We need a powered walking exoskeleton for people with paraplegia. It drives the hips and knees, goes on over the wearer's own shoes, and is used with two forearm crutches for balance. It's for our own gait studies and a few partner clinics, 25 sets a year, indoors. A therapist walks behind and has to be able to run it and stop it. If the power goes, the knees mustn't fold.

Wearers are 1.60 to 1.90 m tall, 360 to 410 mm across the hips, and weigh up to 100 kg. One machine serves several people a day, so refitting should take a quarter of an hour with hand tools. We want 86 Nm peak at each hip and 83 Nm at each knee. Hips should go from 15° back to 120° forward, and knees from straight to 105°. For getting in from a wheelchair, each leg has to open sideways by 45° and turn 40° either way, yet run straight when walking. It should last six hours on a charge, at 51 V, which our bench gear is built for. Each crutch bears up to 890 N and reports the load on it. Everything together, crutches included, should weigh no more than 21.9 kg. Without the crutches it should be at most 750 mm wide. It also has to clip to our overhead safety line, by a karabiner with a 12 mm bar, and survive a 2 g catch. Finger gaps should follow ISO 13854.

Aim for €18,000 a set, bought parts and our hours together. We're a small machining and printing shop, so there's no money for moulds or dies, and we have no laminating room.

# The design

**What a day's use asks**

Thigh and shank are each about 0.245 of body height, so 1.60 to 1.90 m means 392 to 466 mm. I set both to adjust from 385 to 475 mm.

A straight leg held level loads the hip most. For a 100 kg wearer, with the thigh set to 410 mm and the shank to 440 mm, I estimate 86 Nm, machine included. That uses the whole peak, and a longer leg needs more. With the hip at 90° the drive could give about 115 Nm, but the amplifier's limit would have to be raised.

The foot sees the worst structural load. Wearer and machine weigh 1.2 kN. On the ball of one foot, 165 mm ahead of the ankle, that is about 200 Nm. The shoe's middle is 70 mm inboard of the leg, which adds 84 Nm of roll.

**Layouts weighed**

| Question | Option | Result |
|---|---|---|
| Joint drive | Motor and strain-wave gear on the joint axis | The 97 mm motor points sideways, and four such gears take too much of €18,000 |
| | Belt stages | One 6:1 stage leaves 13:1 of the needed 80:1 to find |
| | **Ball screw along the limb, links and crank** | 42 mm thick case, stock screw |
| Back frame | 2 mm plate alone | Both hips give 172 Nm; 172,000 / (300 × 2² / 6) = 860 MPa, so it fails |
| | **Plate on two 15 × 20 mm stays** | 143 MPa at the crossbeam, through the M6 threads, against a yield near 470; fatigue there is still to be worked out |
| Ankle | Driven | 200 Nm is 2.3 times a hip drive |
| | **Sprung, with hard stops** | No motor at the foot |
| Fit | Legs in several sizes | More stock, slow changeover |
| | **Sliding tubes and clamps** | One set, adjusted to each wearer |

**Four screw drives with shared parts**

Each motor gives 0.5 Nm rated and 1.5 Nm peak. It turns a 12 × 3 mm ball screw directly. At 90% efficiency the peak push is 1.5 × 2π × 0.9 / 0.003 = 2.8 kN. The nut pushes two steel links onto a 43 mm crank. Torque is this push times the effective lever:

| Joint | Angle | Lever | Available |
|---|---|---|---|
| Hip | -20° | 20.2 mm | 57 Nm |
| Hip | -6° | 30.9 mm | 87 Nm |
| Hip | 135° | 26.9 mm | 76 Nm |
| Knee | 0° and 120° | 30.5 mm | 86 Nm |

An angular-contact pair takes the thrust. Two hardened rods take the links' side load, so the ball nut doesn't. With the hip fully bent the links carry 4.3 kN. Two 6904 bearings share it, at 2.2 kN each against a static rating near 3.7 kN. At the knee, the foot's 84 Nm of roll can add 84 / 0.029 = 2.9 kN to the links' 1.5 kN, which is too much. How much of it the braces take must be worked out before release, or larger bearings drawn.

The knees have power-off brakes on the motor shaft: 1.5 Nm × 64 = 96 Nm at the weakest angle. The hips have none; there the wearer holds the trunk up on the crutches.

The case's lower wall ends 25 mm short of the straightened leg. At the knee a printed drum on the crank also closes this mouth. In full flexion, however, the crank closes on the upper wall's end, because that wall is the stop. This stop must move inside the case, beyond a finger's reach, and the wall end 25 mm short. That bares the straight-leg stop behind the wall, so a drum on each crank must keep fingers from it.

**Legs that open, turn and change length**

The hip cases slide in a crossbeam, 320 to 460 mm apart. Below each hip, a fork and tongue opens to 55° once an 8 mm locking pin is pulled.

Under that the thigh turns ±45° on a steel spindle. A sprung plunger sits on a flat of the spindle, 22.6 mm wide. With 1,400 N on an edge 11.3 mm off centre, it takes 16 Nm to leave the middle. This joint has no lock, so the thigh can twist if the hip's peak torque goes through the thigh cuff alone. With the cuff 169 mm below the hip and 98 mm inboard, that is 86 × 98 / 169 = 50 Nm, so it needs a locking pin.

**Standing on the ball of one foot**

The ankle rests at 5° and swings 15° each way between two springs. Stops stand inside the springs, 31.6 mm from the pin, and take 200 / 0.0316 = 6.3 kN. With the roll, the shank tube bears √(200² + 84²) = 217 Nm. It is 22 × 17 mm steel: 217,000 / 673 mm³ = 322 MPa at the rocker, against 750 MPa or more if quenched and tempered. Its key slot faces sideways, on the neutral axis of the fore-and-aft load, but not of the roll, so the slotted stretch is still to be tested.

The 6 mm foot plate is the tight spot. I estimate 450 MPa under the ankle base's corner, against a yield near 470. At every step that is too near: a 10 mm plate brings 450 × (6 / 10)² = 162 MPa, and more weight.

**Crutches that weigh**

A sprung plunger and a linear potentiometer push into a stock crutch leg. The spring is 29.4 N/mm, fitted 1 mm short. After 12 mm the tip meets a solid stop, at 29.4 × 13 = 382 N. Higher loads are carried but not measured. The spring must exceed 890 / 13 = 68.5 N/mm; its fit in the tube is to be worked out. A lead worn along each arm, still to be made up, joins the crutch's socket to the pack.

**Power, stop and cables**

Two 25.5 V, 5.7 Ah packs in series give 51 V and 291 Wh. Four amplifiers at 9 A draw 36 A, behind a 40 A fuse. Each battery pole is therefore its own 4 mm² silicone core.

The therapist's keypad sits in a holster on the pack, on a coiled lead. Its stop button cuts the supply to the knee brakes and the amplifiers' torque inputs together, and opens the contactor.

An 8 mm harness leaves the pack's foot, loops behind the hip and runs to a pod on the thigh. A thinner lead goes on to the foot sensors. Both slide in clips when a length is changed.

**What the shop makes**

| Pieces | Material | Process and what it asks |
|---|---|---|
| Drive cases, cranks, slides, sockets, ankle bases and rockers | 7075-T6 | Milled; pockets with cutter radii |
| Back plate, foot plate, stays | 7075-T6 | Laser-cut flat; edges of foot plate and stays then milled, as the laser leaves fine cracks in 7075; stays drilled in a jig |
| Links | 42CrMo4 | Laser-cut, eyes reamed |
| Leg tubes, axles, knuckles | 42CrMo4 | Turned; slots and tongues milled; tubes and axles ground |
| Link pins, detent plungers | Stainless 420 | Turned, hardened, ground |
| Cases, pods, binding wings, heel cups | PA12 | Powder-printed; no tooling |
| Shin shells; sacral plate | PC; ABS | Cut from sheet; shells shaped over a form |
| Straps, pads, treads | Fabric, foam, rubber | Cut; straps sewn or riveted |

Without laminating, aluminium plate is the light option for the frame. Motors, screws, bearings, brakes, amplifiers, cells, buckles and crutches are bought.

**Order of building and service**

1. Build the screw cartridge with its motor, then carrier, rods and foot block.
2. Pin the links to crank and carrier, lay all this into one case half and close the other.
3. Build foot and ankle, clamp in the shank tube, add the shin and thigh braces, and join thigh to hip.
4. Put the frame together, add the harness and then the boards, and fit the legs. The electronics case goes on over plugged-in leads, through open slots.
5. Plug in the batteries and put the keypad in its holster.

With the drive case open and the end shield and rotor off, the motor can unscrews from below the thrust block with its stator. Batteries come off by thumb screws.

**Check against the brief**

| Target | Verdict |
|---|---|
| Height 1.60 to 1.90 m | Missed at 1.90 m: both leg parts set from 385 to 475 mm, but 20 mm soles on a 13 mm foot bed raise the wearer's knee to 0.285 × 1,900 + 33 = 575 mm, above the machine's 82 + 475 = 557 mm. Needs a shank tube 30 mm longer |
| Hips 360 to 410 mm | Met: 314 to 454 mm between the axle caps |
| Over the wearer's own shoes | To be tried with the widest shoes: 104 mm between the binding wings, heel cup curved to a 41 mm radius |
| Hip 86 Nm | Missed behind -6°, with 69 Nm at -15°; to be tested from -6° to 120°, as friction in links and guides may use up the 1 Nm of margin |
| Knee 83 Nm | To be tested: 86 Nm at the weakest angles, before friction in links and guides |
| Hip and knee angles | Met: -20 to 135°, 0 to 120° |
| Opening 45°, turning 40° | Met: 55° and 45°; running straight missed at full hip torque, as only the 16 Nm detent holds the turn |
| Knees hold without power | Missed in a deep bend, else to be tested: 96 Nm holds 1.2 kN up to 80 mm behind the knee. Needs a stronger brake, sized for rising from a chair, with screw, thrust bearings and links checked for its hold |
| Therapist's control and stop | To be tested |
| Six hours | To be tested: allows 48 W on average |
| 51 V | Met |
| Crutch 890 N, load reported | Strength to be tested; reporting missed above 382 N |
| 21.9 kg | Missed: about 25.2 kg estimated |
| 750 mm wide | Met: about 635 mm over the harness loops, at the widest setting |
| 2 g catch | To be tested at 2 × 1.2 = 2.4 kN; the karabiner's 12 mm bar fits the 16 mm eye |
| ISO 13854 | Missed at the flexion stops; 25 mm kept at the lower walls; sideways hinge and ankle still to be checked |
| 100 kg wearer | Missed by the 6 mm foot plate; knee bearings to be worked out under roll; the rest to be tested |
| Refit in 15 minutes | To be tested: twelve clamp screws, scales on the leg tubes |
| €18,000 | Not costed: bought parts and hours must be added up; served by the shared drive parts, stock screws and pieces that fit either side |

The excess mass comes from metal in the frame and from ankles that take 200 Nm. It stays open until the buyer answers.

**Next**

1. The model that follows has none of these changes yet. Foot plate, knee brakes, turning lock, flexion stops, shank tube and crutch spring hold up its release: draw and test them first, and work out the knee bearings' load.
2. Ask the buyer whether 69 Nm will do at 15° back, and 25.2 kg plus what the changes add.

design.py (build123d, millimetres) builds the pieces and their assembly, and ends with product, the parts list, where each made piece names the folder of its shop programs. Part 1 of 4:

FILE: design.py
"""Powered hip-and-knee walking exoskeleton with two instrumented forearm crutches.

Leg pieces lie in the side view: Y up the leg, Z across the wearer.
A drive has its joint axis at the origin and its ball screw upright on the +X side.
Pack pieces stand on the rear face of the back plate: X to the wearer's right, Y up from the hip axis.
"""
from collections import defaultdict
from functools import cache
from math import asin, copysign, cos, degrees, radians, sin, sqrt, tan
from typing import NamedTuple

from build123d import *


X, Y, Z = Vector(1, 0, 0), Vector(0, 1, 0), Vector(0, 0, 1)
CUT = Mode.SUBTRACT

# Skeleton
LEG_PLANE = 225
THIGH = 410
SHANK = 440
ANKLE_HEIGHT = 82
LEAN = 5  # the ankle's resting angle
HIP_RANGE = (-20, 135)
KNEE_RANGE = (0, 120)
HIP_PEAK = 86
KNEE_PEAK = 83
ABDUCTION = 55
ROTATION = 45
ANKLE_SWING = 15  # each way from rest
LEG_LENGTHS = (385, 475)
LIMB_KG = {"thigh": 10, "shank": 4.6, "foot": 1.5}  # of the heaviest wearer, 100 kg
TOE_ANGLE = 10
WIDTH_TRAVEL = (-44, 26)  # 320 to 460 between the hip housings

# Fits and threads
LEAD_IN = 0.5
SLIP = 0.04
PRESS = 0.01  # bearing seats: k5 and N7
DRIVE_FIT = 0.03
PITCH = {3: 0.5, 4: 0.7, 5: 0.8, 6: 1, 8: 1.25, 12: 1, 16: 1, 18: 1, 30: 1}  # fine from M12
CLEAR = {3: 3.4, 4: 4.5, 5: 5.5, 6: 6.6, 8: 9}
RELIEF = 1.5  # behind a fine thread
WASHER = 1.6  # ISO 7089, M6 and M8
WIDE_WASHER = {4: (12, 4.3, 1), 6: (18, 6.4, 1.6)}  # ISO 7093
CLINCH = {3: (6.3, 1.5, 4.2), 4: (7.9, 2, 5.4)}  # self-clinching nuts: body, height, hole
RIVET_HOLE = 4.2
PILOT = 2.7  # for 3.5 tapping screws

# Drive housings
HALF = 21
FLOOR = 19.5  # from the parting to the floor
CHEEK = 10  # from the parting to the bearing bosses
HOUSING_EDGE = 2
JOINT_BEARING = (20, 37, 9)  # 6904
JOINT_SEAT = JOINT_BEARING[1] - PRESS
AXLE_D = 21  # a step over the bearings' seats, which pass freely through the crank
AXLE_SEAT = AXLE_D - DRIVE_FIT
AXLE_HEAD = (23, 1.5)  # its counterbore stops the press
AXLE_CAP_D = 27
HIP_CAP_D = 36
CRANK = 43
CRANK_HALF = 9
STEM_HALF = 15
LOBE = 11
FINGER_GAP = 25  # ISO 13854: left between a wall's end and the straightened link
GUARD = (57, 4, 1.2, 22)  # radius, wall, side skin, angle of its tip: it keeps fingers out of the knee's crank room
GUARD_SCREWS = (-22, -40)
LINK = (16, 4)  # width, thickness
LINK_WAIST = 13
LINK_Z = 11.1
PIN_D = 8
CLIP_Z = LINK_Z + LINK[1] + 0.3
CLIP_GROOVE = 0.75  # for DIN 6799 size 6
AXLE_RECESS = 8
HIP_TILT = 10  # the hip screw leans back from the torso
HIP_BOLT_X = 166
HIP_BOLT_SPAN = 40
RING_DOWEL = (10, 8.4, 12)  # one round each bolt: they carry the hip's torque
RING_SEAT = 4
HIP_HOLLOW = [(136, 72, 4.2), (145, 74, 4.2), (145, 96, 5), (158, 98, 4.5), (155, 119, 4.5), (136, 119, 4.5)]  # between the bolts
LEAD_HOLE = (-20, -28)  # potentiometer lead and grease port, from the motor's foot

# Screw cartridge
SCREW_D = 12
SCREW_LEAD = 3
BALL_NUT = (22, 24)
NUT_NOSE = (18, 10)
PIN_OFFSET = 12
RODS = (-23.5, 16.5)
ROD_D = 10
ROD_SEAT = 7
ROD_ROOM = 1  # under each rod in the foot block, which its dowel locates
BLOCK_X = (-31, 24)
CARRIER_Y = (-8, 20)
CARRIER_HALF = 11
CARRIER_HORN = (-14, 8, 44)  # side, half width, top: its bush takes the links' tilting moment off the nut
WIPER = (10, -2)
POT = (10, 125, 0.5)
THRUST_HEIGHT = 21
THRUST_HALF = 15
THRUST_BEARING = (10, 26, 8)  # 7000 A, 30 degrees, for 2.8 kN of thrust
THRUST_SEAT = THRUST_BEARING[1] - PRESS
THRUST_DEPTH = 13
THRUST_PROUD = 2 * THRUST_BEARING[2] - THRUST_DEPTH  # the upper outer ring centres the motor can
SHIM = (26, 19, 0.5)  # DIN 988, picked at assembly so that the can nips the outer rings
NIP = 0.03
THRUST_SCREWS = ((-24, -8), (19, -8))
THRUST_PIN = (7, 34.6, 10)  # diameter, length, thread at each end: two carry the thrust into both halves of the housing
THRUST_PIN_SEAT = 2.6
END_BEARING = (6, 13, 5)  # 686
END_SEAT = END_BEARING[1] + 0.02
WAVE_SPRING = (12.8, 10.6, 1)  # 1.8 high when free
END_DEPTH = END_BEARING[2] + WAVE_SPRING[2]  # the outer rings float on wave springs, so that only the thrust pair locates the screw
FOOT_BLOCK_HEIGHT = 20
FOOT_DOWEL = (2, -14)
FOOT_SCREW = (13, -14)

# Motor, from its foot
MOTOR_D = 48
CAN_LENGTH = 62
MOTOR_LENGTH = 97
CAN_FLOOR = 6
CAN_HOLE = 21  # it lifts off over the lock nut
CAN_SCREWS = [(x, y) for x in (-13, 13) for y in (-10, 10)]  # from under the thrust block
CAN_SCREW_SEAT = 6.5
STATOR = (43, 15, 50)  # diameter, from, to
ROTOR = (26, 16, 49)
ROTOR_NUT = (13, 4)  # ISO 4035 M8 x 1, sunk in the rotor
SHIELD = (44, 52, 68)
SHIELD_FLOOR = 62
SHIELD_HOLES = (10, 13)  # diameter, from the axis
RIM_SCREWS = (57, 65)
ENCODER = (36, 8)
BRAKE = (36, 22)
BRAKE_SCREW_SEAT = 3.2
UNIT_SCREWS = ((-14.5, 0), (14.5, 0))  # of an encoder or a brake
MOTOR_LEAD_Z = 10.5  # between the can's floor and the stator
MOTOR_LEAD_D = 5  # three PTFE cores of 1 mm2
GLAND = (8, 4, 11, 11)  # thread, its length, across flats, height
DUCT = (9, 18, 30, 94)  # on the cap, for the leads of encoder and brake: depth, width, from, to

# Hip below its axis
HINGE_Y = -66
LOCK_Y = -84
LOCK_THREAD = (12, 9.5)
LOCK_STROKE = 28  # the pin goes through both ears
LOCK_KNOB = 12  # its top, from the ear: pulled right out, it clears the knee motor at the shortest thigh
FORK_HALF = 19
EAR_BUSH = 8
TONGUE_HALF = 9
TONGUE_SIDE = 11
TONGUE_SEAT = PIN_D - 2 * PRESS
FLANGE_Y = (-99, -95)
HEAD_Y = (-157, -100.6)
HEAD_R = 18
BRACE_Z = -19
SPINDLE = (25, 16, -132.5, -146)  # upper journal, lower journal, their shoulder, end
SPINDLE_BUSH = (28, 35, 1.5, 11.5)  # ISO 3547: outside, flange, its thickness, length
CAM_Y = -125
CAM_FLAT = 1  # from the axis: so deep a flat still has 8 of lever at 45 degrees
CAM_NOTCH = (11, 1)  # height, root radius
CAM_EDGE = (1.5, 11.3)  # radius of the two greased edges that lift the plunger, half width of the flat between them
PEG = (6, 12, 5)  # diameter, length, its foot from the axis
PEG_Y = -114.5
PEG_SEAT = PEG[0] - 2 * PRESS
STOP_WINDOW = (27.5, 6.4)
DETENT_D = 28.5
DETENT_NOSE = (8.5, 12.2)  # height, length
DETENT_SEAT = 14.5  # of the spring, from the nose's tip
DETENT_LENGTH = 19
DETENT_LIFT = 8.8
DETENT_BOSS = (26, 35)  # from the axis, across
DETENT_NECK = (34.5, 50)  # diameter, end: the cap's thread bites before the spring is loaded
DETENT_THREAD = (30, 20)
DETENT_SPRING = (25, 5, 10, 98, 80)  # outside, wire, coils, free, fitted: chrome-silicon wire, preset; 1400 N, 16 Nm against the 15 Nm of the heaviest leg held level
DETENT_BORE = DETENT_SPRING[0] + 0.5
HEAD_PIN_Y = -151.5
BRACE_SCREWS = [(x, y) for x in (-13, 13) for y in (-107, -138)]

# Thigh, from the knee axis
THIGH_TUBE = (22, 17, 85, 277)  # outside, inside, from, to
BUTT = 18.5  # the leg tubes are drilled out at their free ends, where the moment is less
THIGH_BUTT = 50
THIGH_KEY_Y = 160
SOCKET_HALF = 16
SOCKET_Y = (76, 223)
SOCKET_TONGUE = (43.5, 64, 136)  # from, to, foot
TONGUE_EDGE = [(x, y, r) for low, high in ((163, 174), (186, 195))
               for x, y, r in ((61, low, 4), (49, low, 4.2), (49, high, 4.2), (61, high, 4))]  # scalloped between screws and dowels
SOCKET_CLAMP = ((-22, 214), (-22, 198))
SOCKET_BOSSES = ((193, 174), (146, 127))  # under the screws of the pod and its electronics
SOCKET_SAW = (-40, 190)
SLIT = (63, 1.2)  # saw, width
ROUND_OVER = 10
TICK = (1, 0.2, 10)  # width, depth, step
POD = [(-6, 76, 8), (26, 76, 8), (58, 92, 10), (58, 196, 10), (-6, 196, 8)]
POD_TOP = 42
POD_NOSE = [(-6, 86, 0), (-6, 58, 12), (8, 38, 7), (55, 91, 0)]
POD_NOSE_TOP = (37, 25)  # at the pod, at the tip
POD_RIBS = (5, 16, 27)
POD_X = 18
POD_SCREWS = (83, 189)
POD_HARNESS = (40, 196, 30)
POD_LOOP = (58, 178, 30)
LEG_BOARD = (34, 44, 113)  # width, height, middle
LEG_BOARD_SPAN = 36
AMPLIFIER = (30, 44, 15)
AMPLIFIER_SPAN = 37
KNEE_AMPLIFIER_Y = 160

# Shank, from the knee axis
SHANK_HALF = 14
SHANK_ROUND = 8
SHANK_SWELL = 22
SHANK_END = (14, -250)
SHANK_HEAD = 72  # radius within which it passes between the cheeks
SHANK_BORE = 168
SHANK_TUBE = (22, 17, 250)
SHANK_BUTT = 130
SHANK_KEY = 4
SHANK_KEY_Y = -217
SHANK_CLAMP = ((-20.5, -242), (-20.5, -226))
SHANK_SAW = (-38, -215)
LUG_HALF = 5
SHIN_LUG = 58
SHIN_SCREWS = [(x, y) for x in (32, 50) for y in (-115, -135)]

# Ankle, from its axis
ANKLE_SPRING = (23, 3.2, 10.5, 67, 58)  # 13 N/mm; a stride works the wire through 285 MPa, the whole swing through 390
ANKLE_SPRING_X = 30
ANKLE_PIN = (12, 32)
ANKLE_PIN_SEAT = ANKLE_PIN[0] - DRIVE_FIT
ANKLE_EYE = 12  # radius of the tongue and the ears
BASE_HALF = 12
BASE_TONGUE = 10
BASE_POCKETS = [[(-38, -45, 4.2), (-38, -65, 4.2), (-16, -67, 4.2), (-14, -45, 4.2)],
                [(-2, -40, 4.2), (-4, -68, 4.2), (18, -70, 4.2), (19, -56, 2), (37, -56, 4.2), (38, -45, 4.2), (20, -45, 2), (16, -40, 4.2)]]  # between the screws
ROCKER_HALF = 16
ROCKER_STEM = 15
ROCKER_ARM = (42, 30, 37, 48, 11)  # reach, underside, top at the tip, top at the stem, half width
ROCKER_TOP = 62
ROCKER_SLOT = 14.5
ROCKER_HORN = (12.5, 9, 27.5, 33.5)  # length and width of the root, which centres the spring; the two edges of the tip
SPRING_PILOT = (16, 3)  # diameter, height
STOP_POST = (10, 24, 3, 8, 10)  # post, flange, its thickness, spigot, its length
STOP_BUFFER = (18, 8, 5)
BUFFER_SEAT = (20, 4.2)  # the flange lands on its rim when the buffer is squeezed 16%
SPRING_FOOT = ROCKER_ARM[1] - ANKLE_SPRING[4]
BUFFER_FOOT = SPRING_FOOT - STOP_POST[2] - STOP_BUFFER[2]
TUBE_SEAT = 18
ROCKER_PIN_Y = 31

# Foot, from the floor under the ankle
TREAD = 4
SOLE = 6  # it bears the wearer on the ball of one foot, with the ankle at its stop
INSOLE = 3
INSOLE_COVER = 0.5
DECK = TREAD + SOLE
FOOT_Z = -70
FOOT = [(-235, -58, 55), (-235, 62, 55), (-90, 62, 60), (-58, 83, 8), (50, 83, 8), (50, 45, 15), (65, 25, 35), (65, -44, 42), (-20, -46, 80), (-58, -62, 30), (-150, -62, 200)]
FOOTBED = [(-230, -50, 48), (-60, -50, 60), (-20, -36, 60), (50, -34, 33), (50, 34, 33), (-20, 36, 60), (-60, 50, 60), (-230, 50, 48)]
SOLE_WINDOWS = [(-222, -188, -32, -3), (-222, -188, 3, 34), (-182, -144, 21, 52), (-182, -144, -52, -21), (-138, -99, -49, -20), (-138, -99, -14, 14), (-93, -52, -48, -5),
                (-46, -4, -38, -3), (-20, 34, 18, 34), (2, 38, -37, -20)]  # beside the way of that load
BASE_SCREWS = (-38, -4, 30)
FOOT_SENSORS = (-165, 18)
SENSOR_D = 30
SENSOR_LEADS = -28
FOOT_SOCKET_Z = 49
BINDING_AT = (-62, 30)  # foot of the instep strap, its forward slope
BINDING_ARCH = [(52, -70, 0), (52, 72, 36), (24, 118, 22), (2, 118, 0)]
BINDING_SIDE = [(-132, DECK, 0), (-44, DECK, 0), (-56, 60, 60), (-104, 140, 0), (-162, 108, 0), (-132, 52, 50)]
BINDING_WALL = 2.5
ANCHOR_STRAP = (22, 24, 33)  # width, lower end, rivet
INSTEP_PAD = (4, -36, 36)  # thickness, its two edges
BINDING_BOSS = (-128, -64)
BINDING_SCREWS = (-124, -110)  # ahead of the foot plate's neck, which bears the ankle's moment
BINDING_SCREW_Z = 56.5
BUCKLE_FLOOR = 4  # the strap runs over the sunk rivet
LADDER = (18, 3, 22)  # width, thickness, tail from the buckle's middle
LADDER_TOOTH = (3, 1.2)  # pitch, depth
LEVER_PIVOT = (8, 11, 3)  # along the buckle, over its foot, diameter
LEVER_LIFT = 25
HEEL = (20, 41, 70)  # centre, radius, height
HEEL_SCREWS = (-25, 25)  # degrees

# Torso, from the hip axis
BACK = 130
PLATE = 2
STAY_X = 60  # two tapered ribs on edge carry the hips' torque up the back and down to the pelvis
STAY = (15, 20, 8)  # width, depth at the crossbeam, depth at the ends
STAY_Y = (-55, 42, 54, 115, 440, 514)  # foot, start and end of the rise, start and end of the taper, top
BACK_PLATE = [(150, 42, 8), (150, 496, 30), (114, 560, 40), (45, 604, 40)]
BEAM_Y = 80
BEAM = (300, 72, 9, 21)  # length, height, floor, depth
STAY_SCREWS = [(STAY_X, BEAM_Y + y) for y in (-22, 22)]
STAY_SCREW_SEAT = (11.5, 4)  # under the width slides
SACRAL_SCREWS = [(STAY_X, y) for y in (-45, 20)]
SLIDE = (156, 60, 12, 14, 37)  # length, height, bar, flange, flange depth
WIDTH_SCREWS = (112, 138)
CASE = (80, 135, 480, 68)  # half width, from, to, depth
SHELL = 2
CASE_SCREWS = [(x, y) for x in (-STAY_X, STAY_X) for y in (149, 466)]
CASE_OUTLETS = (22, 46)
OUTLET_Z = 42
OUTLET_SLOT = 9  # leads are laid in from the rim with their plugs on
CASE_LEAD = (-30, 452)
CRUTCH_INPUT = (12, 50)  # on top of the case
SWITCH_AT = (25, 452)
HIP_AMPLIFIER = (46, 186)
CONTACTOR = (30, 54, 36, 182, 66)  # width, length, height, middle, span of its screws
CONTACTOR_POLES = 14  # the pitch of its main terminals
RESISTOR = (50, 16, 448)  # length, height, middle
RESISTOR_FEET = ((-19.8, -10.7), (19.8, 10.7))
RESISTOR_GAP = 8  # of air, between it and the back plate
THERMOSTAT = (20, 8, 5)  # on its flank
POWER_BOARD = (130, 100, 275)  # width, height, middle
FUSE_AT = (52, 13)  # on the power board
CONTROL_BOARD = (100, 70, 385)
BOARD = 1.6
BOARD_EDGE = 5
BOARD_CORNER = 2
SPACER = 6
BATTERY = [(82, 0, 0), (150, 0, 0), (150, 32, 25), (128, 66, 10), (82, 66, 4)]
BATTERY_Y = 320
BATTERY_LENGTH = 296
BATTERY_TAB = (110, 166)
BATTERY_PEG = (6, 16, 181)  # diameter, length, from the middle: both are home in their grommets before the plug enters
PEG_HOLE = 9
BATTERY_SCREWS = [(x, y) for x in (89, 136) for y in (-141, 141)]
BATTERY_LID = (5, 2)  # recess, in which the leads from the socket lie; thickness
CELLS = (87, 38, 270, 42)  # from, width, length, depth
BATTERY_PLUG_X = 136
BATTERY_SOCKET_BASE = BATTERY_LID[0] - 0.5  # the leads leave by its side
BATTERY_CORE_D = 4.2  # a single core for each pole: 4 mm2 of fine-stranded copper in silicone for 180 C
BATTERY_POLES = 7.2  # the pitch of an XT60 plug
BATTERY_BEND = 14  # radius of the cores' bends
BATTERY_ARCHES = (45, 38)  # heights at which the outer and the inner core turn over to the power board's plug
BATTERY_NOTCH = (18, 7)  # for both cores and the thermistor's lead: width, height in the electronics case
KEYPAD = (72, 130, 46)
KEYPAD_Y = 310
KEYPAD_SCREWS = [(x, y) for x in (-27, 27) for y in (-56, 56)]
DISPLAY = (50, 26, 35)
STOP_Y = -13
KEYS_Y = 10
KEYPAD_LEAD_Z = 24
KEYPAD_COIL = (13, 4.4, 11, 440)  # radius, pitch, turns, top: it pulls out to a metre
HARNESS_D = 8
BOOT = 20
BUNDLE = 11.5
GROMMET_HOLE = 14
LEAD_D = 4
SENSOR_LEAD_D = 3  # three cores
HIP_CLIPS = ((118, 32), (72, 32))
SHANK_CLIPS = (-100, -215)
POWER_PLUGS = {"leg": (23, -40), "hip": (44, -40), "hip signal": (56, -27), "leg signal": (33.5, -27), "battery": (46, 32), "second battery": (-46, 32),
               "control": (0, 42), "switch": (25, 42), "contactor": (34, 1), "coil": (16, 23), "resistor": (55, -8)}
CONTROL_PLUGS = {"power": (0, -28), "keypad": (-30, 27), "left crutch": (-8, 27), "right crutch": (8, 27), "thermostat": (24, 27), "thermistor": (44, -16)}
LEG_PLUGS = {"harness": (-12.5, 8), "brake": (-12.5, -5), "potentiometer": (12.5, 8), "foot": (12.5, -9)}
SACRUM = [(102, -70, 50), (102, 40, 10)]
SACRAL = (3, 10)  # plate, pad
BRIDGE = (136, 28, 8, 499)  # length, height, thickness, middle: it leads the tether's pull into both stays
BRIDGE_SCREWS = [(STAY_X, BRIDGE[3] + y) for y in (-8, 8)]
TETHER_EYE = (16, 22, 10)  # bore, from the back plate, thickness
PAD = (104, 46, 514, 14)  # half width, from, to, foam
PAD_EDGE = 12
CLOTH = 1

# Bands: x, y, bend radius, and the two edges
BRACE = 4
BAND = 5
SHIN_ARM = 8
LINER = 10
STRAP = 2
CORSET = 3
WEBBING = (25, 1.5)
BELT = 38
TAPE = 1  # hook or loop tape
HOOK_GRIP = 42  # of the thigh strap's hook tape before its bend
TAIL_TURNS = {"thigh": 30, "waist": 60}  # degrees that a free end lies round its bend
PULL_TAB = 10
HEM = (4, 1)
THIGH_CUFF = (146, 192)
CUFF_Z = BRACE_Z - BRACE
THIGH_BAND = [(*corner, *THIGH_CUFF) for corner in ((30, CUFF_Z, 0), (-100, CUFF_Z, 55), (-100, -125, 60), (-86, -150, 0))]
THIGH_ROUND = (88, -202.5)  # the strap behind and inside the thigh
BRACE_PLATE = [(-38, -194, 5), (84, -194, 12), (90, -122, 16), (20, -101, 10), (-20, -101, 6), (-38, -134, 10)]
BRACE_SLOT = (68, 74)
BAND_RIVETS = [(x, y) for x in (-28, 22) for y in (-157, -181)]
STRAP_RIVETS = [(-96, y) for y in (160, 178)]  # inboard, below the hip
SHIN_FRONT = -90
SHIN_SIDES = (-29, -167)  # for a calf of up to 130 across
SHIN_BACK = (62, 60)  # the strap behind the calf, its radius
SHIN_EDGE = -26
SHIN_LINER = 8
SHIN_R = 42
SHIN_Y = (56, 194)
SHIN_STRAP = 46
SHIN_GAP = 20
BUFFER_THREAD = 7
CORSET_Y = (114, 258)
CORSET_HALF = 149
CORSET_FRONT = -158
CORSET_R = 105
CORSET_HEM = 8
CORSET_EDGE = 118
CORSET_RIVETS = [(126, y) for y in (126, 166, 206, 246)]
CLAMP_STRIP = (12, 2)  # spreads the rivets' grip over the cloth
BELTS = (154, 218)
BELT_END = 70
WAIST_LOOP = (104, 10)  # its rear and front ends
SHOULDER_STRAP = [(BACK - PLATE, 520, 0, 50, 110), (BACK - PLATE, 612, 45, 50, 110), (-40, 604, 105, 52, 112), (-134, 490, 85, 68, 128), (-134, 410, 55, 78, 134),
                  (-80, 360, 0, 112, 152)]
SHOULDER_RIVETS = [(x, 540) for x in (60, 80, 100)]
SHOULDER_CLOTH = 3
SHOULDER_FOAM = 6
WEBBING_Z = 134
WEBBING_RIVETS = [(WEBBING_Z, y) for y in (269, 283)]
LIFTER = [(BACK, 530, 0), (BACK, 593, 4)]  # from its rivet, over the top of the back plate
LIFTER_LOCK = 62  # along the shoulder strap's crown
LOCK_BAR = 4.6  # height of the ladder lock's bar
LOCK_TAIL = 46
CHEST_Y = 447
CHEST_SLIDER = 56

# Crutches: tip on the floor, the point that the shaft aims at, and the grip's turn
CRUTCH_POSES = {"left": ((-460, -735), (-212, -380, 842), -20), "right": ((-527, 505), (-292, 345, 866), 50)}
CRUTCH_GRIP_Z = 930
CRUTCH_ARM = (235, 10)  # length, bend
CRUTCH_TUBES = (22, 25)
CRUTCH_COLLARS = (400, 590)
CRUTCH_HOLES = range(CRUTCH_COLLARS[0] + 35, CRUTCH_COLLARS[1] - 10, 25)
CRUTCH_BORE = 18.3
CRUTCH_FOOT = 84
TIP = (46, 64)
TIP_SOLE = 26
CRUTCH_SOCKET_Z = 850
O_RINGS = (5, 13)
O_RING_GROOVE = 15.8
PLUNGER_TRAVEL = 12
PLUNGER_D = 12
ROD_THREAD = 4  # M3 end of the potentiometer's rod
SENSOR_BODY = (98, 22)  # length, guide
CRUTCH_SPRING = (14.5, 2.8, 13.3, 64, 63)  # 29.4 N/mm


def polar(r, angle):
    """A point at an angle clockwise from +Y."""
    return Vector(r * sin(radians(angle)), r * cos(radians(angle)))


def beside(angle, along, aside, r=0):
    """A corner beside a link that points at that angle: where a hard stop meets it."""
    point = polar(along, angle) + polar(aside, angle + 90)
    return point.X, point.Y, r


class Drive(NamedTuple):
    """An offset slider-crank: the ball nut pushes two links, which turn the crank."""
    name: str
    screw_x: float
    top: float
    link: float
    bow: tuple  # corner of the link's centre line
    crank_angle: float  # with the joint straight
    limits: tuple
    cover_side: int
    outside: list
    room: list  # for crank and cartridge
    link_room: list
    screws: list
    dowels: list

    def pin_y(self, flexion=0):
        crank = polar(CRANK, self.crank_angle + flexion)
        return crank.Y + sqrt(self.link ** 2 - (self.screw_x - PIN_OFFSET - crank.X) ** 2)

    @property
    def foot(self):
        return round(self.pin_y(self.limits[1])) + CARRIER_Y[0] - 3


HIP_BACK, HIP_FRONT = (180 - HIP_TILT + angle for angle in HIP_RANGE)
KNEE_BENT = 180 + KNEE_RANGE[1]
HIP_CRANK, KNEE_CRANK = 70, 61  # with the joint straight
FLANK = degrees(asin((STEM_HALF - LOBE) / CRANK))
HIP_NOSE, KNEE_NOSE = HIP_CRANK + HIP_RANGE[0] + FLANK, KNEE_CRANK + FLANK  # the extension stops: inside the case, a nose of the wall meets the crank's flank
HIP_MOUTH = [(95, -38, 4.5), *(beside(HIP_BACK, along, -FORK_HALF - FINGER_GAP, r) for along, r in ((69, 3), (110, 0)))]
KNEE_MOUTH = [(63, -34, 4.5), (48.5, -34, 4), (STEM_HALF + FINGER_GAP, -43, 1), (62, -66, 0), (62, -90, 0)]

# 105 of stroke over 155 degrees: 81 to 1
HIP = Drive(
    "Hip", 108, 233, 151, (40, -18, 60), HIP_CRANK, HIP_RANGE, 1,
    outside=[(136, 233, 3), (136, 146, 10), (156, 138, 10), (166, 77, 12), (136, 66, 10), (136, 25, 15), (105, 25, 8), (99, -50, 30),
             (36, -68, 14), (-25, -16, 25), (-25, 24, 20), (57, 78, 24), (57, 233, 8)],
    room=[(133, 245, 0), (133, 28, 12), (102, 28, 11), *HIP_MOUTH, (-70, -80, 0), beside(HIP_FRONT, 70, STEM_HALF), beside(HIP_FRONT, 16, STEM_HALF, 2),
          beside(HIP_NOSE, 28, -STEM_HALF, 3), beside(HIP_NOSE, CRANK, -STEM_HALF, 3), (60, 74, 20), (60, 218, 5), (76.5, 218, 3), (76.5, 245, 0)],
    link_room=[(133, 215, 5), (133, 42, 5), (103, 42, 4), *HIP_MOUTH, (-45, -70, 0), (-45, -23, 0), (26, -23, 23), beside(HIP_NOSE, 35, 1.5 - STEM_HALF, 6),
               beside(HIP_NOSE, CRANK, 1.5 - STEM_HALF, 3), (62, 73, 20), (62, 100, 20), (60, 120, 20), (60, 215, 5)],
    screws=[(5, 36), (84, -44), (67, 225)], dowels=[(24, 49.5)])

# 84 of stroke over 120 degrees: 64 to 1 at both ends, 94 to 1 between
KNEE = Drive(
    "Knee", 96, 223, 144, (40, -10, 60), KNEE_CRANK, KNEE_RANGE, -1,
    outside=[(124, 223, 3), (124, 188, 8), (133, 180, 5), (133, 164, 5), (124, 156, 8), (124, 38, 15), (91, 31, 20), (64, -46, 50), (14, -70, 30),
             (-25, -46, 24), (-25, 36, 10), (14, 53, 25), (44, 108, 30), (44, 223, 3)],
    room=[(121, 235, 0), (121, 41, 12), (89, 38, 14), *KNEE_MOUTH, (-70, -90, 0), beside(KNEE_BENT, 70, STEM_HALF), beside(KNEE_BENT, 16, STEM_HALF, 2),
          beside(KNEE_NOSE, 28, -STEM_HALF, 3), beside(KNEE_NOSE, CRANK, -STEM_HALF, 1), (22, 39, 10), (-8, 39, 4.2), (16.7, 49.8, 10), (48, 107, 20), (48, 131, 1), (30, 131, 0), (30, 235, 0)],
    link_room=[(121, 205, 5), (121, 55, 5), (93, 55, 4), *KNEE_MOUTH, (-45, -90, 0), (-45, -23, 0), (24, -23, 23), beside(KNEE_NOSE, 32, 1 - STEM_HALF, 6),
               beside(KNEE_NOSE, CRANK + 2, 1 - STEM_HALF, 2), (15, 46, 4.5), (50, 108, 20), (50, 139, 4.5), (61, 139, 4), *TONGUE_EDGE, (61, 205, 4.2)],
    screws=[(-8, 32), (49, -42), (126, 172), (55, 146), (55, 180), (55, 212)], dowels=[(55, 157), (55, 201)])


# ---------------------------------------------------------------- sketches and features

FRONT_VIEW = Plane((0, 0, 0), Z, -X)  # sketch x is Z, y is Y
TOP_VIEW = Plane.XZ  # sketch x is X, y is Z, depth runs down


def at(point, way=Z, across=None):
    """A place whose z axis points that way."""
    return Plane(point, across or (X if abs(way.X) < 0.9 else Y), way).location


def pair(middle, span):
    return middle - span / 2, middle + span / 2


def corner_arcs(corners, closed):
    """Start, middle, end, centre and turn of the arc at each corner (x, y, radius)."""
    points, arcs = [Vector(c[0], c[1]) for c in corners], []
    for k, (here, corner) in enumerate(zip(points, corners)):
        if not corner[2] or not closed and k in (0, len(points) - 1):
            arcs.append((here, None, here, None, 0))
            continue
        come, go = (here - points[k - 1]).normalized(), (points[(k + 1) % len(points)] - here).normalized()
        turn, inward = come.get_angle(go), (go - come).normalized()
        leg, centre = corner[2] * tan(radians(turn / 2)), here + inward * (corner[2] / cos(radians(turn / 2)))
        arcs.append((here - come * leg, centre - inward * corner[2], here + go * leg, centre, copysign(turn, come.cross(go).Z)))
    return arcs


def joined(arcs):
    """The face inside a round of arcs with straight lines between them."""
    edges = []
    for before, (start, middle, end, *_) in zip([arcs[-1], *arcs], arcs):
        if (start - before[2]).length > 1e-6:
            edges.append(Edge.make_line(before[2], start))
        if middle is not None:
            edges.append(Edge.make_three_point_arc(start, middle, end))
    face = Face(Wire(edges))
    return face if face.normal_at().Z > 0 else -face


def outline(corners):
    """A polygon with a radius at each corner."""
    return joined(corner_arcs(corners, True))


def belt(circles):
    """The outline that runs anticlockwise round circles (x, y, radius); a negative radius is a hollow."""
    normals = []
    for a, b in zip(circles, [*circles[1:], circles[0]]):
        span = Vector(b[0] - a[0], b[1] - a[1])
        lean, way = (a[2] - b[2]) / span.length, span.normalized()
        normals.append(way * lean + way.cross(Z) * sqrt(1 - lean ** 2))
    arcs = []
    for (x, y, r), come, go in zip(circles, [normals[-1], *normals], normals):
        centre = Vector(x, y)
        arcs.append((centre + come * r, centre + (go - come).cross(Z).normalized() * abs(r) if r else None, centre + go * r))
    return joined(arcs)


def oblong(x0, x1, y0, y1, r=0):
    return outline([(x0, y0, r), (x1, y0, r), (x1, y1, r), (x0, y1, r)])


def centred(width, height, r=0, x=0, y=0):
    return oblong(x - width / 2, x + width / 2, y - height / 2, y + height / 2, r)


def disc(d, x=0, y=0):
    return Face(Wire.make_circle(d / 2, Plane((x, y, 0))))


def hexagon(across_flats):
    return outline([beside(30 + 60 * k, across_flats / sqrt(3), 0) for k in range(6)])


def both_sides(corners):
    """Corners of the +X half, completed by their mirror image."""
    return [*corners, *((-x, y, r) for x, y, r in reversed(corners))]


def shifted(corners, by):
    """An open line of corners, moved to its right."""
    points, turns, moved = [Vector(c[0], c[1]) for c in corners], [arc[4] for arc in corner_arcs(corners, False)], []
    normals = [(b - a).normalized().cross(Z) for a, b in zip(points, points[1:])]
    for point, corner, turn, come, go in zip(points, corners, turns, [normals[0], *normals], [*normals, normals[-1]]):
        point += (come + go) * (by / (1 + come.dot(go)))
        moved.append((point.X, point.Y, corner[2] and corner[2] + copysign(1, turn) * by, *corner[3:]))
    return moved


def cut_short(corners, angle, tail):
    """An open line that leaves its last bend after that angle, and ends in a short straight."""
    *before, bend, end = corners
    start, *_, turn = corner_arcs(corners, False)[-2]
    way, leg = (Vector(bend[:2]) - start).normalized(), bend[2] * tan(radians(angle / 2))
    corner = start + way * leg
    tip = corner + way.rotate(Axis.Z, copysign(angle, turn)) * (leg + tail)
    return [*before, (corner.X, corner.Y, *bend[2:]), (tip.X, tip.Y, *end[2:])]


def trimmed(corners, first, last):
    """An open line whose two ends run that far beyond its outer bends."""
    arcs = corner_arcs(corners, False)
    ends = [point + (Vector(corner[:2]) - point).normalized() * run for point, corner, run in ((arcs[1][0], corners[0], first), (arcs[-2][2], corners[-1], last))]
    return [(ends[0].X, ends[0].Y, 0, *corners[0][3:]), *corners[1:-1], (ends[1].X, ends[1].Y, 0, *corners[-1][3:])]


def strip(corners, thickness):
    """The outline of a wall on the right of an open line of corners."""
    return outline([*corners, *reversed(shifted(corners, thickness))])


def pad(sketch, z0, z1, plane=Plane.XY, mode=Mode.ADD):
    """Extrudes a sketch between two heights over a plane."""
    extrude(plane.offset(z0) * sketch, amount=z1 - z0, dir=plane.z_dir, mode=mode)


def pocket(sketch, z0, z1, plane=Plane.XY):
    pad(sketch, z0, z1, plane, CUT)


def chamfered(profile):
    """Points (radius, z) of a turned section given as (diameter, z) or (diameter, z, chamfer)."""
    points, section = [Vector(p[0] / 2, p[1]) for p in profile], []
    for k, (here, given) in enumerate(zip(points, profile)):
        neighbours = (points[k - 1], points[(k + 1) % len(points)])
        section += [here + (other - here).normalized() * given[2] for other in neighbours] if len(given) > 2 else [here]
    return [(p.X, p.Y) for p in section]


def turned(profile, places=(Location(),), mode=Mode.ADD):
    """Revolves a section about the z axis of each place."""
    section = Plane.XZ * outline([(r, z, 0) for r, z in chamfered(profile)])
    with Locations(*places):
        add(Solid.revolve(section, 360, Axis.Z), mode=mode)


def sleeve(outside, inside, z0, z1, places=(Location(),), mode=Mode.ADD):
    turned([(inside, z0), (outside, z0), (outside, z1), (inside, z1)], places, mode)


def on(points, z, way=Z):
    """Places at points (x, y) of a face at height z."""
    return [at((x, y, z), way) for x, y in points]


def drilled(places, d, depth, lead=0):
    mouth = [(d + 2 * lead, 0), (d, -lead)] if lead else [(d, 0)]
    turned([(0, 0), *mouth, (d, -depth), (0, -depth)], places, CUT)


def countersunk(places, thread, depth):
    """Seats for ISO 10642 heads."""
    drilled(places, CLEAR[thread], depth, (2.24 * thread - CLEAR[thread]) / 2)


def tapped(places, thread, depth):
    """Blind threads, with the tap drill three pitches deeper."""
    core, floor = round(thread - PITCH[thread], 1), depth + 3 * PITCH[thread]
    turned([(0, 0), (thread, 0), (thread, -depth), (core, -depth), (core, -floor), (0, -floor)], places, CUT)


def level_edges(part, z):
    return part.edges().filter_by(lambda e: all(abs(e.position_at(t).Z - z) < 1e-4 for t in (0, 0.4, 1)))


def flats(corners):
    """Plane, length and both ends' edges of each straight of a band; the band lies on the plane's +z side."""
    arcs = corner_arcs(corners, False)
    return [(Plane(a[2], b[0] - a[2], (b[0] - a[2]).cross(Z)), (b[0] - a[2]).length, first[3:], second[3:])
            for a, b, first, second in zip(arcs, arcs[1:], corners, corners[1:])]


def band(corners, thickness, end_r=4):
    """Sheet or webbing bent along a line of corners (x, y, radius, edge, edge), on the right of that line."""
    straights = flats(corners)
    for k, (plane, length, near, far) in enumerate(straights):
        first, last = end_r * (k == 0), end_r * (k == len(straights) - 1)
        pad(outline([(0, near[0], first), (length, far[0], last), (length, far[1], last), (0, near[1], first)]), 0, thickness, plane)
    for (plane, length, _, edges), (*_, centre, turn) in zip(straights, corner_arcs(corners, False)[1:-1]):
        section = Wire.make_polygon([plane.from_local_coords((length, edges[i], t)) for i, t in ((0, 0), (1, 0), (1, thickness), (0, thickness))])
        add(Solid.revolve(Face(section), abs(turn), Axis(centre, Z * copysign(1, turn))))


def mirrored(piece):
    with BuildPart() as other:
        add(piece)
        mirror(about=Plane.XY, mode=Mode.REPLACE)
    return other.part


# ---------------------------------------------------------------- drives

def housing_screws(drive):
    return [*drive.screws, (drive.screw_x + FOOT_SCREW[0], drive.foot + FOOT_SCREW[1])]


def housing_dowels(drive):
    return [*drive.dowels, (drive.screw_x + FOOT_DOWEL[0], drive.foot + FOOT_DOWEL[1])]


def thrust_screws(drive):
    return [(drive.screw_x + x, drive.top + y) for x, y in THRUST_SCREWS]


def lead_hole(drive):
    return drive.screw_x + LEAD_HOLE[0], drive.top + LEAD_HOLE[1]


def hip_mount(rise):
    """A hole of the width slide's flange, in the hip housing."""
    return tuple(Vector(HIP_BOLT_X, BEAM_Y + rise).rotate(Axis.Z, HIP_TILT))[:2]


def drive_half(drive, cover):
    """One half of a drive's case. Its upper wall is the joint's hard stop, both ways."""
    side = drive.cover_side if cover else -drive.cover_side
    out = Z * side
    with BuildPart() as half:
        pad(outline(drive.outside), 0, side * HALF)
        fillet(level_edges(half, side * HALF), HOUSING_EDGE)
        pocket(outline(drive.room), 0, side * CHEEK)
        pocket(outline(drive.link_room), 0, side * FLOOR)
        pocket(oblong(drive.screw_x + BLOCK_X[0] - 0.5, drive.screw_x + BLOCK_X[1] + 1, drive.top - 27, drive.top + 12, 5), 0, side * THRUST_HALF)
        pocket(oblong(drive.screw_x + THRUST_SCREWS[0][0] + 8, drive.screw_x + THRUST_SCREWS[1][0] - 8, drive.top - 27, drive.top - 4, 5), 0, side * FLOOR)
        drilled(on([(0, 0)], side * CHEEK, -out), JOINT_SEAT, JOINT_BEARING[2], LEAD_IN)
        drilled(on([(0, 0)], side * HALF, out), AXLE_CAP_D + 1, HALF)
        drilled(on([lead_hole(drive)], side * HALF, out), 7, HALF - FLOOR)
        drilled(on(drive.dowels, side * CHEEK * (drive is KNEE), -out), 5, 7, LEAD_IN)
        drilled(on(housing_dowels(drive)[-1:], side * CHEEK, -out), 5, 7, LEAD_IN)
        countersunk(on(thrust_screws(drive), side * HALF, out), 4, HALF - THRUST_HALF)
        drilled(on(thrust_screws(drive), side * THRUST_HALF, -out), THRUST_PIN[0], THRUST_PIN_SEAT, 0.3)
        if cover:
            countersunk(on(housing_screws(drive), side * HALF, out), 4, HALF)
        else:
            drilled(on(housing_screws(drive), 0, -out), 4, HALF)
            drilled(on(housing_screws(drive), 0, -out), CLEAR[4], CHEEK + 1)
        if drive is HIP:
            bolts = on([hip_mount(rise) for rise in pair(0, HIP_BOLT_SPAN)], side * HALF, out)
            pocket(outline(HIP_HOLLOW), 0, side * FLOOR)
            drilled(bolts, CLEAR[8], HALF)
            drilled(bolts, RING_DOWEL[0], RING_DOWEL[2] - RING_SEAT + 0.3, 0.3)
    return half.part


def make_hip_housing():
    return drive_half(HIP, cover=False)


def make_hip_cover():
    return drive_half(HIP, cover=True)


def make_knee_housing():
    return drive_half(KNEE, cover=False)


def make_knee_cover():
    return drive_half(KNEE, cover=True)


def make_thrust_block():
    with BuildPart() as block:
        pad(oblong(*BLOCK_X, -THRUST_HALF, THRUST_HALF), -THRUST_HEIGHT, 0)
        drilled(on([(0, 0)], 0), THRUST_SEAT, THRUST_DEPTH, LEAD_IN)
        drilled(on([(0, 0)], 0), 20, THRUST_HEIGHT)
        drilled(on([(x, 0) for x in RODS], -THRUST_HEIGHT, -Z), ROD_D - DRIVE_FIT, ROD_SEAT, LEAD_IN)
        drilled(on(CAN_SCREWS, -THRUST_HEIGHT, -Z), CLEAR[3], THRUST_HEIGHT)
        drilled(on(CAN_SCREWS, -THRUST_HEIGHT, -Z), 6, CAN_SCREW_SEAT)
        drilled([at((x, THRUST_HALF, z), Y) for x, z in THRUST_SCREWS], THRUST_PIN[0] - DRIVE_FIT, 2 * THRUST_HALF, 0.3)
    return block.part


def thrust_pin_profile():
    d, end, floor = THRUST_PIN[0], THRUST_PIN[1] / 2, THRUST_PIN[1] / 2 - THRUST_PIN[2]
    return [(4, -end), (d, -end, 0.3), (d, end, 0.3), (4, end), (4, floor), (4 - PITCH[4], floor), (4 - PITCH[4], -floor), (4, -floor)]


def make_thrust_pin():
    with BuildPart() as pin:
        turned(thrust_pin_profile())
    return pin.part


def make_foot_block():
    x0, x1 = BLOCK_X
    with BuildPart() as block:
        pad(outline([(x0, 0, 1), (x0, -11, 2), (-14, -11, 8), (-5, -FOOT_BLOCK_HEIGHT, 3), (x1, -FOOT_BLOCK_HEIGHT, 11), (x1, 0, 1)]), -CHEEK, CHEEK)
        drilled([at((x, 0, 0), Y) for x in RODS], ROD_D, ROD_SEAT, LEAD_IN)
        drilled([at((0, 0, 0), Y)], END_SEAT, END_DEPTH, LEAD_IN)
        drilled(on([FOOT_DOWEL], CHEEK), 5, 2 * CHEEK, LEAD_IN)
        drilled(on([FOOT_SCREW], CHEEK), CLEAR[4], 2 * CHEEK)
    return block.part


def make_nut_carrier():
    (low, high), (flank, half, top) = CARRIER_Y, CARRIER_HORN
    with BuildPart() as carrier:
        pad(oblong(*BLOCK_X, -CARRIER_HALF, CARRIER_HALF, 10), low, high)
        pad(oblong(BLOCK_X[0], flank, -half, half, 7.5), high, top)
        tapped(on([(0, 0)], high), NUT_NOSE[0], NUT_NOSE[1] + 2)
        drilled(on([(0, 0)], high), SCREW_D + 1, high - low)
        for x, z in zip(RODS, (top, high)):
            drilled(on([(x, 0)], z), ROD_D + 2, z - low, LEAD_IN)
            drilled(on([(x, 0)], low, -Z), ROD_D + 2, 2, LEAD_IN)
        drilled([at((-PIN_OFFSET, CARRIER_HALF, 0), Y)], PIN_D, 2 * CARRIER_HALF, LEAD_IN)
        tapped([at((WIPER[0], side * CARRIER_HALF, WIPER[1]), Y * side) for side in (1, -1)], 3, 5)
    return carrier.part


def link(drive):
    width, thickness = LINK
    line = [(0, 0, 0), drive.bow, (drive.link, 0, 0)]
    eyes = [(0, 0), (drive.link, 0)]
    with BuildPart() as bar:
        pad(strip(shifted(line, -LINK_WAIST / 2), LINK_WAIST), 0, thickness)
        sleeve(width, 0, 0, thickness, on(eyes, 0))
        drilled(on(eyes, thickness), PIN_D + 2, thickness, 0.3)
    return bar.part


def make_hip_link():
    return link(HIP)


def make_knee_link():
    return link(KNEE)


def link_pin_profile():
    d, end, groove = PIN_D - 0.03, CLIP_Z + 2.3, CLIP_Z + CLIP_GROOVE
    upper = [(d, CLIP_Z), (6, CLIP_Z), (6, groove), (d, groove), (d, end, 0.3), (0, end)]
    return [(p[0], -p[1], *p[2:]) for p in reversed(upper)] + upper


def make_link_pin():
    with BuildPart() as pin:
        turned(link_pin_profile())
    return pin.part


def axle_profile():
    d, middle, head = JOINT_BEARING[0] + PRESS, AXLE_D + PRESS, AXLE_HEAD[0] - 0.5
    end, neck = CHEEK + JOINT_BEARING[2] - 0.2, CHEEK - AXLE_HEAD[1]
    floor, shoulder = end - AXLE_RECESS, CHEEK - 0.3
    return [(14, -end, 0.3), (d, -end, 0.8), (d, -shoulder), (middle, -shoulder, 0.3), (middle, neck), (head, neck), (head, CHEEK), (d, CHEEK),
            (d, end, 0.8), (14, end, 0.3), (14, floor), (6, floor), (6, -floor), (14, -floor)]


def make_axle():
    with BuildPart() as axle:
        turned(axle_profile())
    return axle.part


def axle_cap_profile(d):
    top = 4 if d == AXLE_CAP_D else 5
    rim = [(d, top, 1)] if d == AXLE_CAP_D else [(AXLE_CAP_D, 2.5), (d, 2.5), (d, top, 1.5)]
    seat = 2.24 * 6
    return [(CLEAR[6], -2), (14 - SLIP, -2, 0.3), (14 - SLIP, 0), (AXLE_CAP_D, 0, 0.3), *rim, (seat, top), (CLEAR[6], top - (seat - CLEAR[6]) / 2)]


def make_hip_cap():
    with BuildPart() as cap:
        turned(axle_cap_profile(HIP_CAP_D))
    return cap.part


def make_knee_cap():
    with BuildPart() as cap:
        turned(axle_cap_profile(AXLE_CAP_D))
    return cap.part


def rim_places(z, d=MOTOR_D):
    return [at((0, side * d / 2, z), Y * side) for side in (1, -1)]


def motor_can_profile():
    pilot, recess = THRUST_BEARING[1] + SLIP, THRUST_PROUD + SHIM[2] - NIP
    return [(CAN_HOLE, recess), (pilot, recess), (pilot, 0, 0.3), (MOTOR_D, 0, 1), (MOTOR_D, CAN_LENGTH, 0.5), (SHIELD[0], CAN_LENGTH, 0.5), (SHIELD[0], SHIELD[1]),
            (STATOR[0], SHIELD[1]), (STATOR[0], STATOR[1]), (40, STATOR[1]), (40, CAN_FLOOR), (CAN_HOLE, CAN_FLOOR)]


def gland_place():
    return at((-MOTOR_D / 2, 0, MOTOR_LEAD_Z), -X)

def make_motor_can():
    with BuildPart() as can:
        turned(motor_can_profile())
        drilled(on(CAN_SCREWS, 0, -Z), 3, CAN_FLOOR)
        drilled(rim_places(RIM_SCREWS[0]), CLEAR[3], 3)
        drilled([gland_place()], GLAND[0], GLAND[1] + 1)
    return can.part


def end_shield_profile():
    """A cup: the brake stands on its floor, which leads the coil's heat into the can."""
    (d, z0, z1), cup = SHIELD, BRAKE[0] + 0.2
    return [(END_SEAT, z0, 0.3), (d - SLIP, z0, 0.3), (d - SLIP, z1, 0.5), (cup, z1, 0.5), (cup, SHIELD_FLOOR), (10.5, SHIELD_FLOOR), (10.5, z0 + END_DEPTH), (END_SEAT, z0 + END_DEPTH)]


def make_end_shield():
    with BuildPart() as shield:
        turned(end_shield_profile())
        drilled(on(UNIT_SCREWS, SHIELD_FLOOR), 3, SHIELD_FLOOR - SHIELD[1])
        drilled(on([tuple(polar(SHIELD_HOLES[1], angle))[:2] for angle in range(45, 360, 90)], SHIELD_FLOOR), SHIELD_HOLES[0], SHIELD_FLOOR - SHIELD[1])
        tapped(rim_places(RIM_SCREWS[0], SHIELD[0]), 3, 7)
        drilled(rim_places(RIM_SCREWS[1], SHIELD[0]), 3, 5)
    return shield.part


def make_motor_cap():
    """Its duct is open toward the can, so that the cap drops over the leads."""
    (depth, width, low, high), rim = DUCT, MOTOR_D / 2
    with BuildPart() as duct:
        pad(oblong(-rim - depth, 0, -width / 2, width / 2, 4), low, high)
        fillet(level_edges(duct, high), 2)
        pocket(disc(MOTOR_D + 0.6), low, CAN_LENGTH + 1)
    with BuildPart() as cap:
        pad(disc(MOTOR_D), CAN_LENGTH, MOTOR_LENGTH)
        fillet(level_edges(cap, MOTOR_LENGTH), 3)
        chamfer(level_edges(cap, CAN_LENGTH), 0.5)
        add(duct.part)
        drilled(on([(0, 0)], CAN_LENGTH, -Z), SHIELD[0] + 0.2, MOTOR_LENGTH - CAN_LENGTH - SHELL, 0.3)
        pocket(oblong(SHELL - rim - depth, 0, SHELL - width / 2, width / 2 - SHELL, 2), low, high - SHELL)
        drilled(rim_places(RIM_SCREWS[1]), CLEAR[3], 3)
    return cap.part


# ---------------------------------------------------------------- hip

def crank_features(drive):
    """Bosses for the bearings' inner rings, the axle's bore and the link pin's."""
    pin = polar(CRANK, drive.crank_angle + HIP_TILT * (drive is HIP))
    pad(disc(26), -CHEEK, CHEEK)
    drilled(on([(0, 0)], CHEEK), *AXLE_HEAD, 0.8)
    drilled(on([(0, 0)], CHEEK - AXLE_HEAD[1]), AXLE_SEAT, 2 * CHEEK, 0.3)
    drilled(on([(pin.X, pin.Y)], CRANK_HALF), PIN_D, 2 * CRANK_HALF, LEAD_IN)


def make_hip_crank():
    pin, gap, crotch, end = polar(CRANK, HIP.crank_angle + HIP_TILT), TONGUE_HALF + 0.1, HINGE_Y + TONGUE_HALF + 0.1, LOCK_Y - 9
    with BuildPart() as crank:
        pad(belt([(3 - FORK_HALF, end + 3, 3), (FORK_HALF - 3, end + 3, 3), (FORK_HALF - 20, -56, 20), (STEM_HALF + 20, -36, -20), (STEM_HALF + 10, -21, -10),
                  (pin.X, pin.Y, LOBE), (0, 0, STEM_HALF), (-STEM_HALF - 20, -36, -20), (20 - FORK_HALF, -56, 20)]), -CRANK_HALF, CRANK_HALF)
        pocket(oblong(-gap, gap, end - 1, crotch), -CRANK_HALF, CRANK_HALF)
        for side in (1, -1):
            pocket(centred(4.4, 9, 2.2, side * (gap - 2.2), crotch - 2), -CRANK_HALF, CRANK_HALF)  # corner reliefs
        crank_features(HIP)
        drilled([at((side * FORK_HALF, HINGE_Y, 0), X * side) for side in (1, -1)], PIN_D + 2, FORK_HALF, 0.3)
        drilled([at((FORK_HALF, LOCK_Y, 0), X)], PIN_D, FORK_HALF)
        drilled([at((-FORK_HALF, LOCK_Y, 0), -X)], LOCK_THREAD[0], FORK_HALF)
    return crank.part


def knuckle_profile():
    """The turned blank, along the thigh."""
    upper, lower, shoulder, end = SPINDLE
    top = HINGE_Y + TONGUE_HALF + 1
    return [(0, end), (lower - SLIP, end, 1), (lower - SLIP, shoulder), (upper - SLIP, shoulder, 0.5), (upper - SLIP, FLANGE_Y[0]),
            (2 * FORK_HALF, FLANGE_Y[0], 0.5), (2 * FORK_HALF, top), (0, top)]


@cache
def make_left_knuckle():
    """Tongue of the abduction hinge above, spindle of the rotation joint below. Two flats on the tongue's crown stop it at 0 and 55 degrees."""
    crown, root = HINGE_Y + TONGUE_HALF, FLANGE_Y[1]
    knee = TONGUE_HALF * tan(radians(ABDUCTION / 2))
    tongue = [(-TONGUE_SIDE, crown, 1), (-TONGUE_SIDE, root, 4.5), (-16, root, 0), (-16, root - 1, 0), (16, root - 1, 0), (16, root, 0), (TONGUE_SIDE, root, 4.5),
              (TONGUE_SIDE, crown - (TONGUE_SIDE - knee) * tan(radians(ABDUCTION)), 1), (knee, crown, TONGUE_HALF)]
    notch, (edge, flat) = oblong(CAM_FLAT, SPINDLE[0], *pair(CAM_Y, CAM_NOTCH[0]), CAM_NOTCH[1]), CAM_EDGE
    with BuildPart() as knuckle:
        turned([*knuckle_profile()[:-2], (2 * FORK_HALF, root), (0, root)], [at((0, 0, 0), Y)])
        pad(outline(tongue), -TONGUE_HALF, TONGUE_HALF, FRONT_VIEW)
        pocket(notch, -SPINDLE[0], SPINDLE[0])
        for side in (1, -1):
            revolve(Pos(Z=side * flat) * notch, Axis((CAM_FLAT - edge, 0, side * flat), -Y * side), 90, mode=CUT)
        drilled([at((-TONGUE_HALF, HINGE_Y, 0), -X)], TONGUE_SEAT, 2 * TONGUE_HALF, LEAD_IN)
        drilled([at((-TONGUE_HALF, LOCK_Y, 0), -X)], PIN_D, 2 * TONGUE_HALF, LEAD_IN)
        drilled([at((-SPINDLE[0] / 2, PEG_Y, 0), -X)], PEG_SEAT, SPINDLE[0] / 2 - PEG[2])
    return knuckle.part


def make_right_knuckle():
    return mirrored(make_left_knuckle())


@cache
def make_left_thigh_head():
    """The barrel that turns on the knuckle, and carries the thigh tube, the detent and the thigh brace."""
    (low, high), (reach, across), (thread, depth) = HEAD_Y, DETENT_BOSS, DETENT_THREAD
    mouth = [at((DETENT_NECK[1], CAM_Y, 0), X)]
    with BuildPart() as head:
        pad(belt([(0, 0, HEAD_R), (1 - HEAD_R, BRACE_Z + 1, 1), (HEAD_R - 1, BRACE_Z + 1, 1)]), -high, -low, TOP_VIEW)
        drilled([at((0, HEAD_PIN_Y, BRACE_Z), -Z, Y)], 5, 2 * (HEAD_R - BRACE_Z))
        pad(oblong(0, reach, BRACE_Z, HEAD_R), *pair(-CAM_Y, across), TOP_VIEW)
        sleeve(DETENT_NECK[0], 0, reach - DETENT_NECK[1], 0, mouth)
        drilled([at((0, high, 0), Y)], SPINDLE_BUSH[0], high - SPINDLE[2] + 0.5, LEAD_IN)
        drilled([at((0, low, 0), -Y)], THIGH_TUBE[0], high - low, LEAD_IN)
        tapped(mouth, thread, depth + 1)
        drilled(mouth, DETENT_D, DETENT_NECK[1])
        pocket(centred(*STOP_WINDOW, 2.2, y=PEG_Y), 0, HEAD_R, FRONT_VIEW)
        tapped(on(BRACE_SCREWS, BRACE_Z, -Z), 4, 7.2)
    return head.part


def make_right_thigh_head():
    return mirrored(make_left_thigh_head())


def detent_plunger_profile():
    d = DETENT_D - 0.06
    return [(0, 0), (d, 0, 0.3), (d, DETENT_LENGTH, 0.3), (DETENT_BORE, DETENT_LENGTH), (DETENT_BORE, DETENT_SEAT), (0, DETENT_SEAT)]


def make_detent_plunger():
    """Its flat nose reaches into the spindle's notch."""
    height, length = DETENT_NOSE
    with BuildPart() as plunger:
        turned(detent_plunger_profile())
        for side in (1, -1):
            pocket(centred(2 * DETENT_D, DETENT_D, y=side * (DETENT_D + height) / 2), 0, length)
    return plunger.part


def detent_cap_profile():
    (thread, depth), seat = DETENT_THREAD, CAM_FLAT + DETENT_SEAT + DETENT_SPRING[4] - DETENT_NECK[1]
    neck, flange, tube = thread - RELIEF, thread + 3, DETENT_SPRING[0] + 4
    return [(DETENT_BORE, -depth), (thread, -depth, 0.6), (thread, -RELIEF), (neck, -RELIEF), (neck, 0), (flange, 0), (flange, 3, 0.5), (tube, 3),
            (tube, seat + 6, 1), (0, seat + 6), (0, seat), (DETENT_BORE, seat)]


def make_detent_cap():
    top = detent_cap_profile()[-3][1]
    with BuildPart() as cap:
        turned(detent_cap_profile())
        drilled(on([(0, 0)], top), 2, 6)  # vent
        for side in (1, -1):
            pocket(centred(6, 24, x=side * 15), top - 4, top)  # flats for a 24 spanner
    return cap.part


def coil(spring):
    outside, wire, *_, fitted = spring
    with BuildPart() as part:
        sleeve(outside, outside - 2 * wire, 0, fitted)
    return part.part


def make_detent_spring():
    return coil(DETENT_SPRING)


# ---------------------------------------------------------------- thigh

def slide_features(d, slot, ticks):
    """A leg tube's key slot on its -X side, and its length scale opposite."""
    face = Plane((0, 0, 0), Y, X)
    pocket(slot, -d / 2, 0, face)
    for z in ticks:
        pocket(centred(d, TICK[0], y=z), d / 2 - TICK[1], d / 2, face)


def travel(length):
    return LEG_LENGTHS[0] - length, LEG_LENGTHS[1] - length


def thigh_tube_profile():
    d, bore, z0, z1 = THIGH_TUBE
    return [(BUTT, z0), (d - SLIP, z0, 0.8), (d - SLIP, z1, 0.5), (SPINDLE[1] + 2, z1, 0.3), (SPINDLE[1] + 2, z1 - 12), (bore, z1 - 12),
            (bore, z0 + THIGH_BUTT + 0.3), (BUTT, z0 + THIGH_BUTT)]


def thigh_slide():
    short, long = travel(THIGH)
    return oblong(-2.55, 2.55, THIGH_KEY_Y - long - 2.5, THIGH_KEY_Y - short + 2.5, 2.2), range(SOCKET_Y[1] - long, SOCKET_Y[1] - short + 1, TICK[2])


def make_thigh_tube():
    d = THIGH_TUBE[0]
    with BuildPart() as tube:
        turned(thigh_tube_profile())
        slide_features(d, *thigh_slide())
        drilled([at((0, d / 2, THIGH + HEAD_PIN_Y), Y)], 5, d)
    return tube.part


def slit(centre, end):
    """The cut of a slitting saw that runs out through a clamp's end."""
    r = SLIT[0] / 2
    pocket(belt([(*centre, r), (centre[0], end, r)]), -SLIT[1] / 2, SLIT[1] / 2)


@cache
def make_right_thigh_socket():
    """Clamps the thigh tube, and carries the knee's amplifier and sensor board."""
    (low, high), (front, tip, foot) = SOCKET_Y, SOCKET_TONGUE
    rear = -SOCKET_HALF
    bosses = [corner for top, bottom in SOCKET_BOSSES for corner in ((14, top, 5.2), (POD_X + 4, top, 2), (POD_X + 4, bottom, 2), (14, bottom, 5.2))]
    with BuildPart() as socket:
        pad(outline([(rear, low, 0), (25.5, low, 3), (front, 108.5, 30), (front, high, 0), (rear, high, 0)]), -SOCKET_HALF, SOCKET_HALF)
        fillet(socket.edges().filter_by(Axis.Y).group_by(Axis.X)[0], ROUND_OVER)
        pad(outline([(front - 2, foot - 8, 0), (front, foot - 8, 0), (front, foot, 4.5), (61, foot, 3), *TONGUE_EDGE, (61, 204, 4.2), (tip, 208, 2), (tip, high, 1), (front - 2, high, 0)]), -CHEEK, CHEEK)
        pad(outline([(rear + 1, high, 0), (rear - 12, high, 4), (rear - 12, 190, 8), (rear, 178, 8), (rear, 170, 0), (rear + 1, 170, 0)]), -LUG_HALF, LUG_HALF)
        pocket(outline([(14, 80, 5.2), (24, 80, 5.2), (40.5, 110, 20), (40.5, high - 5, 5.2), (14, high - 5, 5.2)]), -SOCKET_HALF, 4)
        pocket(outline([(14, 99, 5.2), (34, 99, 5.2), (40.5, 112, 20), (40.5, high - 5, 5.2), (14, high - 5, 5.2), *bosses]), 4, SOCKET_HALF - 2)
        drilled([at((0, high, 0), Y)], THIGH_TUBE[0], high - low, LEAD_IN)
        slit(SOCKET_SAW, high + 10)
        drilled(on(SOCKET_CLAMP, LUG_HALF), CLEAR[5], 2 * LUG_HALF)
        drilled(on(KNEE.screws[-3:], CHEEK), CLEAR[4], 2 * CHEEK)
        drilled(on(KNEE.dowels, CHEEK), 5, 2 * CHEEK, LEAD_IN)
        drilled([at((rear, THIGH_KEY_Y, 0), -X)], 5, 8)
        tapped(on([(POD_X, y) for y in (*POD_SCREWS, *pair(LEG_BOARD[2], LEG_BOARD_SPAN), *pair(KNEE_AMPLIFIER_Y, AMPLIFIER_SPAN))], SOCKET_HALF), 3, 8)
    return socket.part
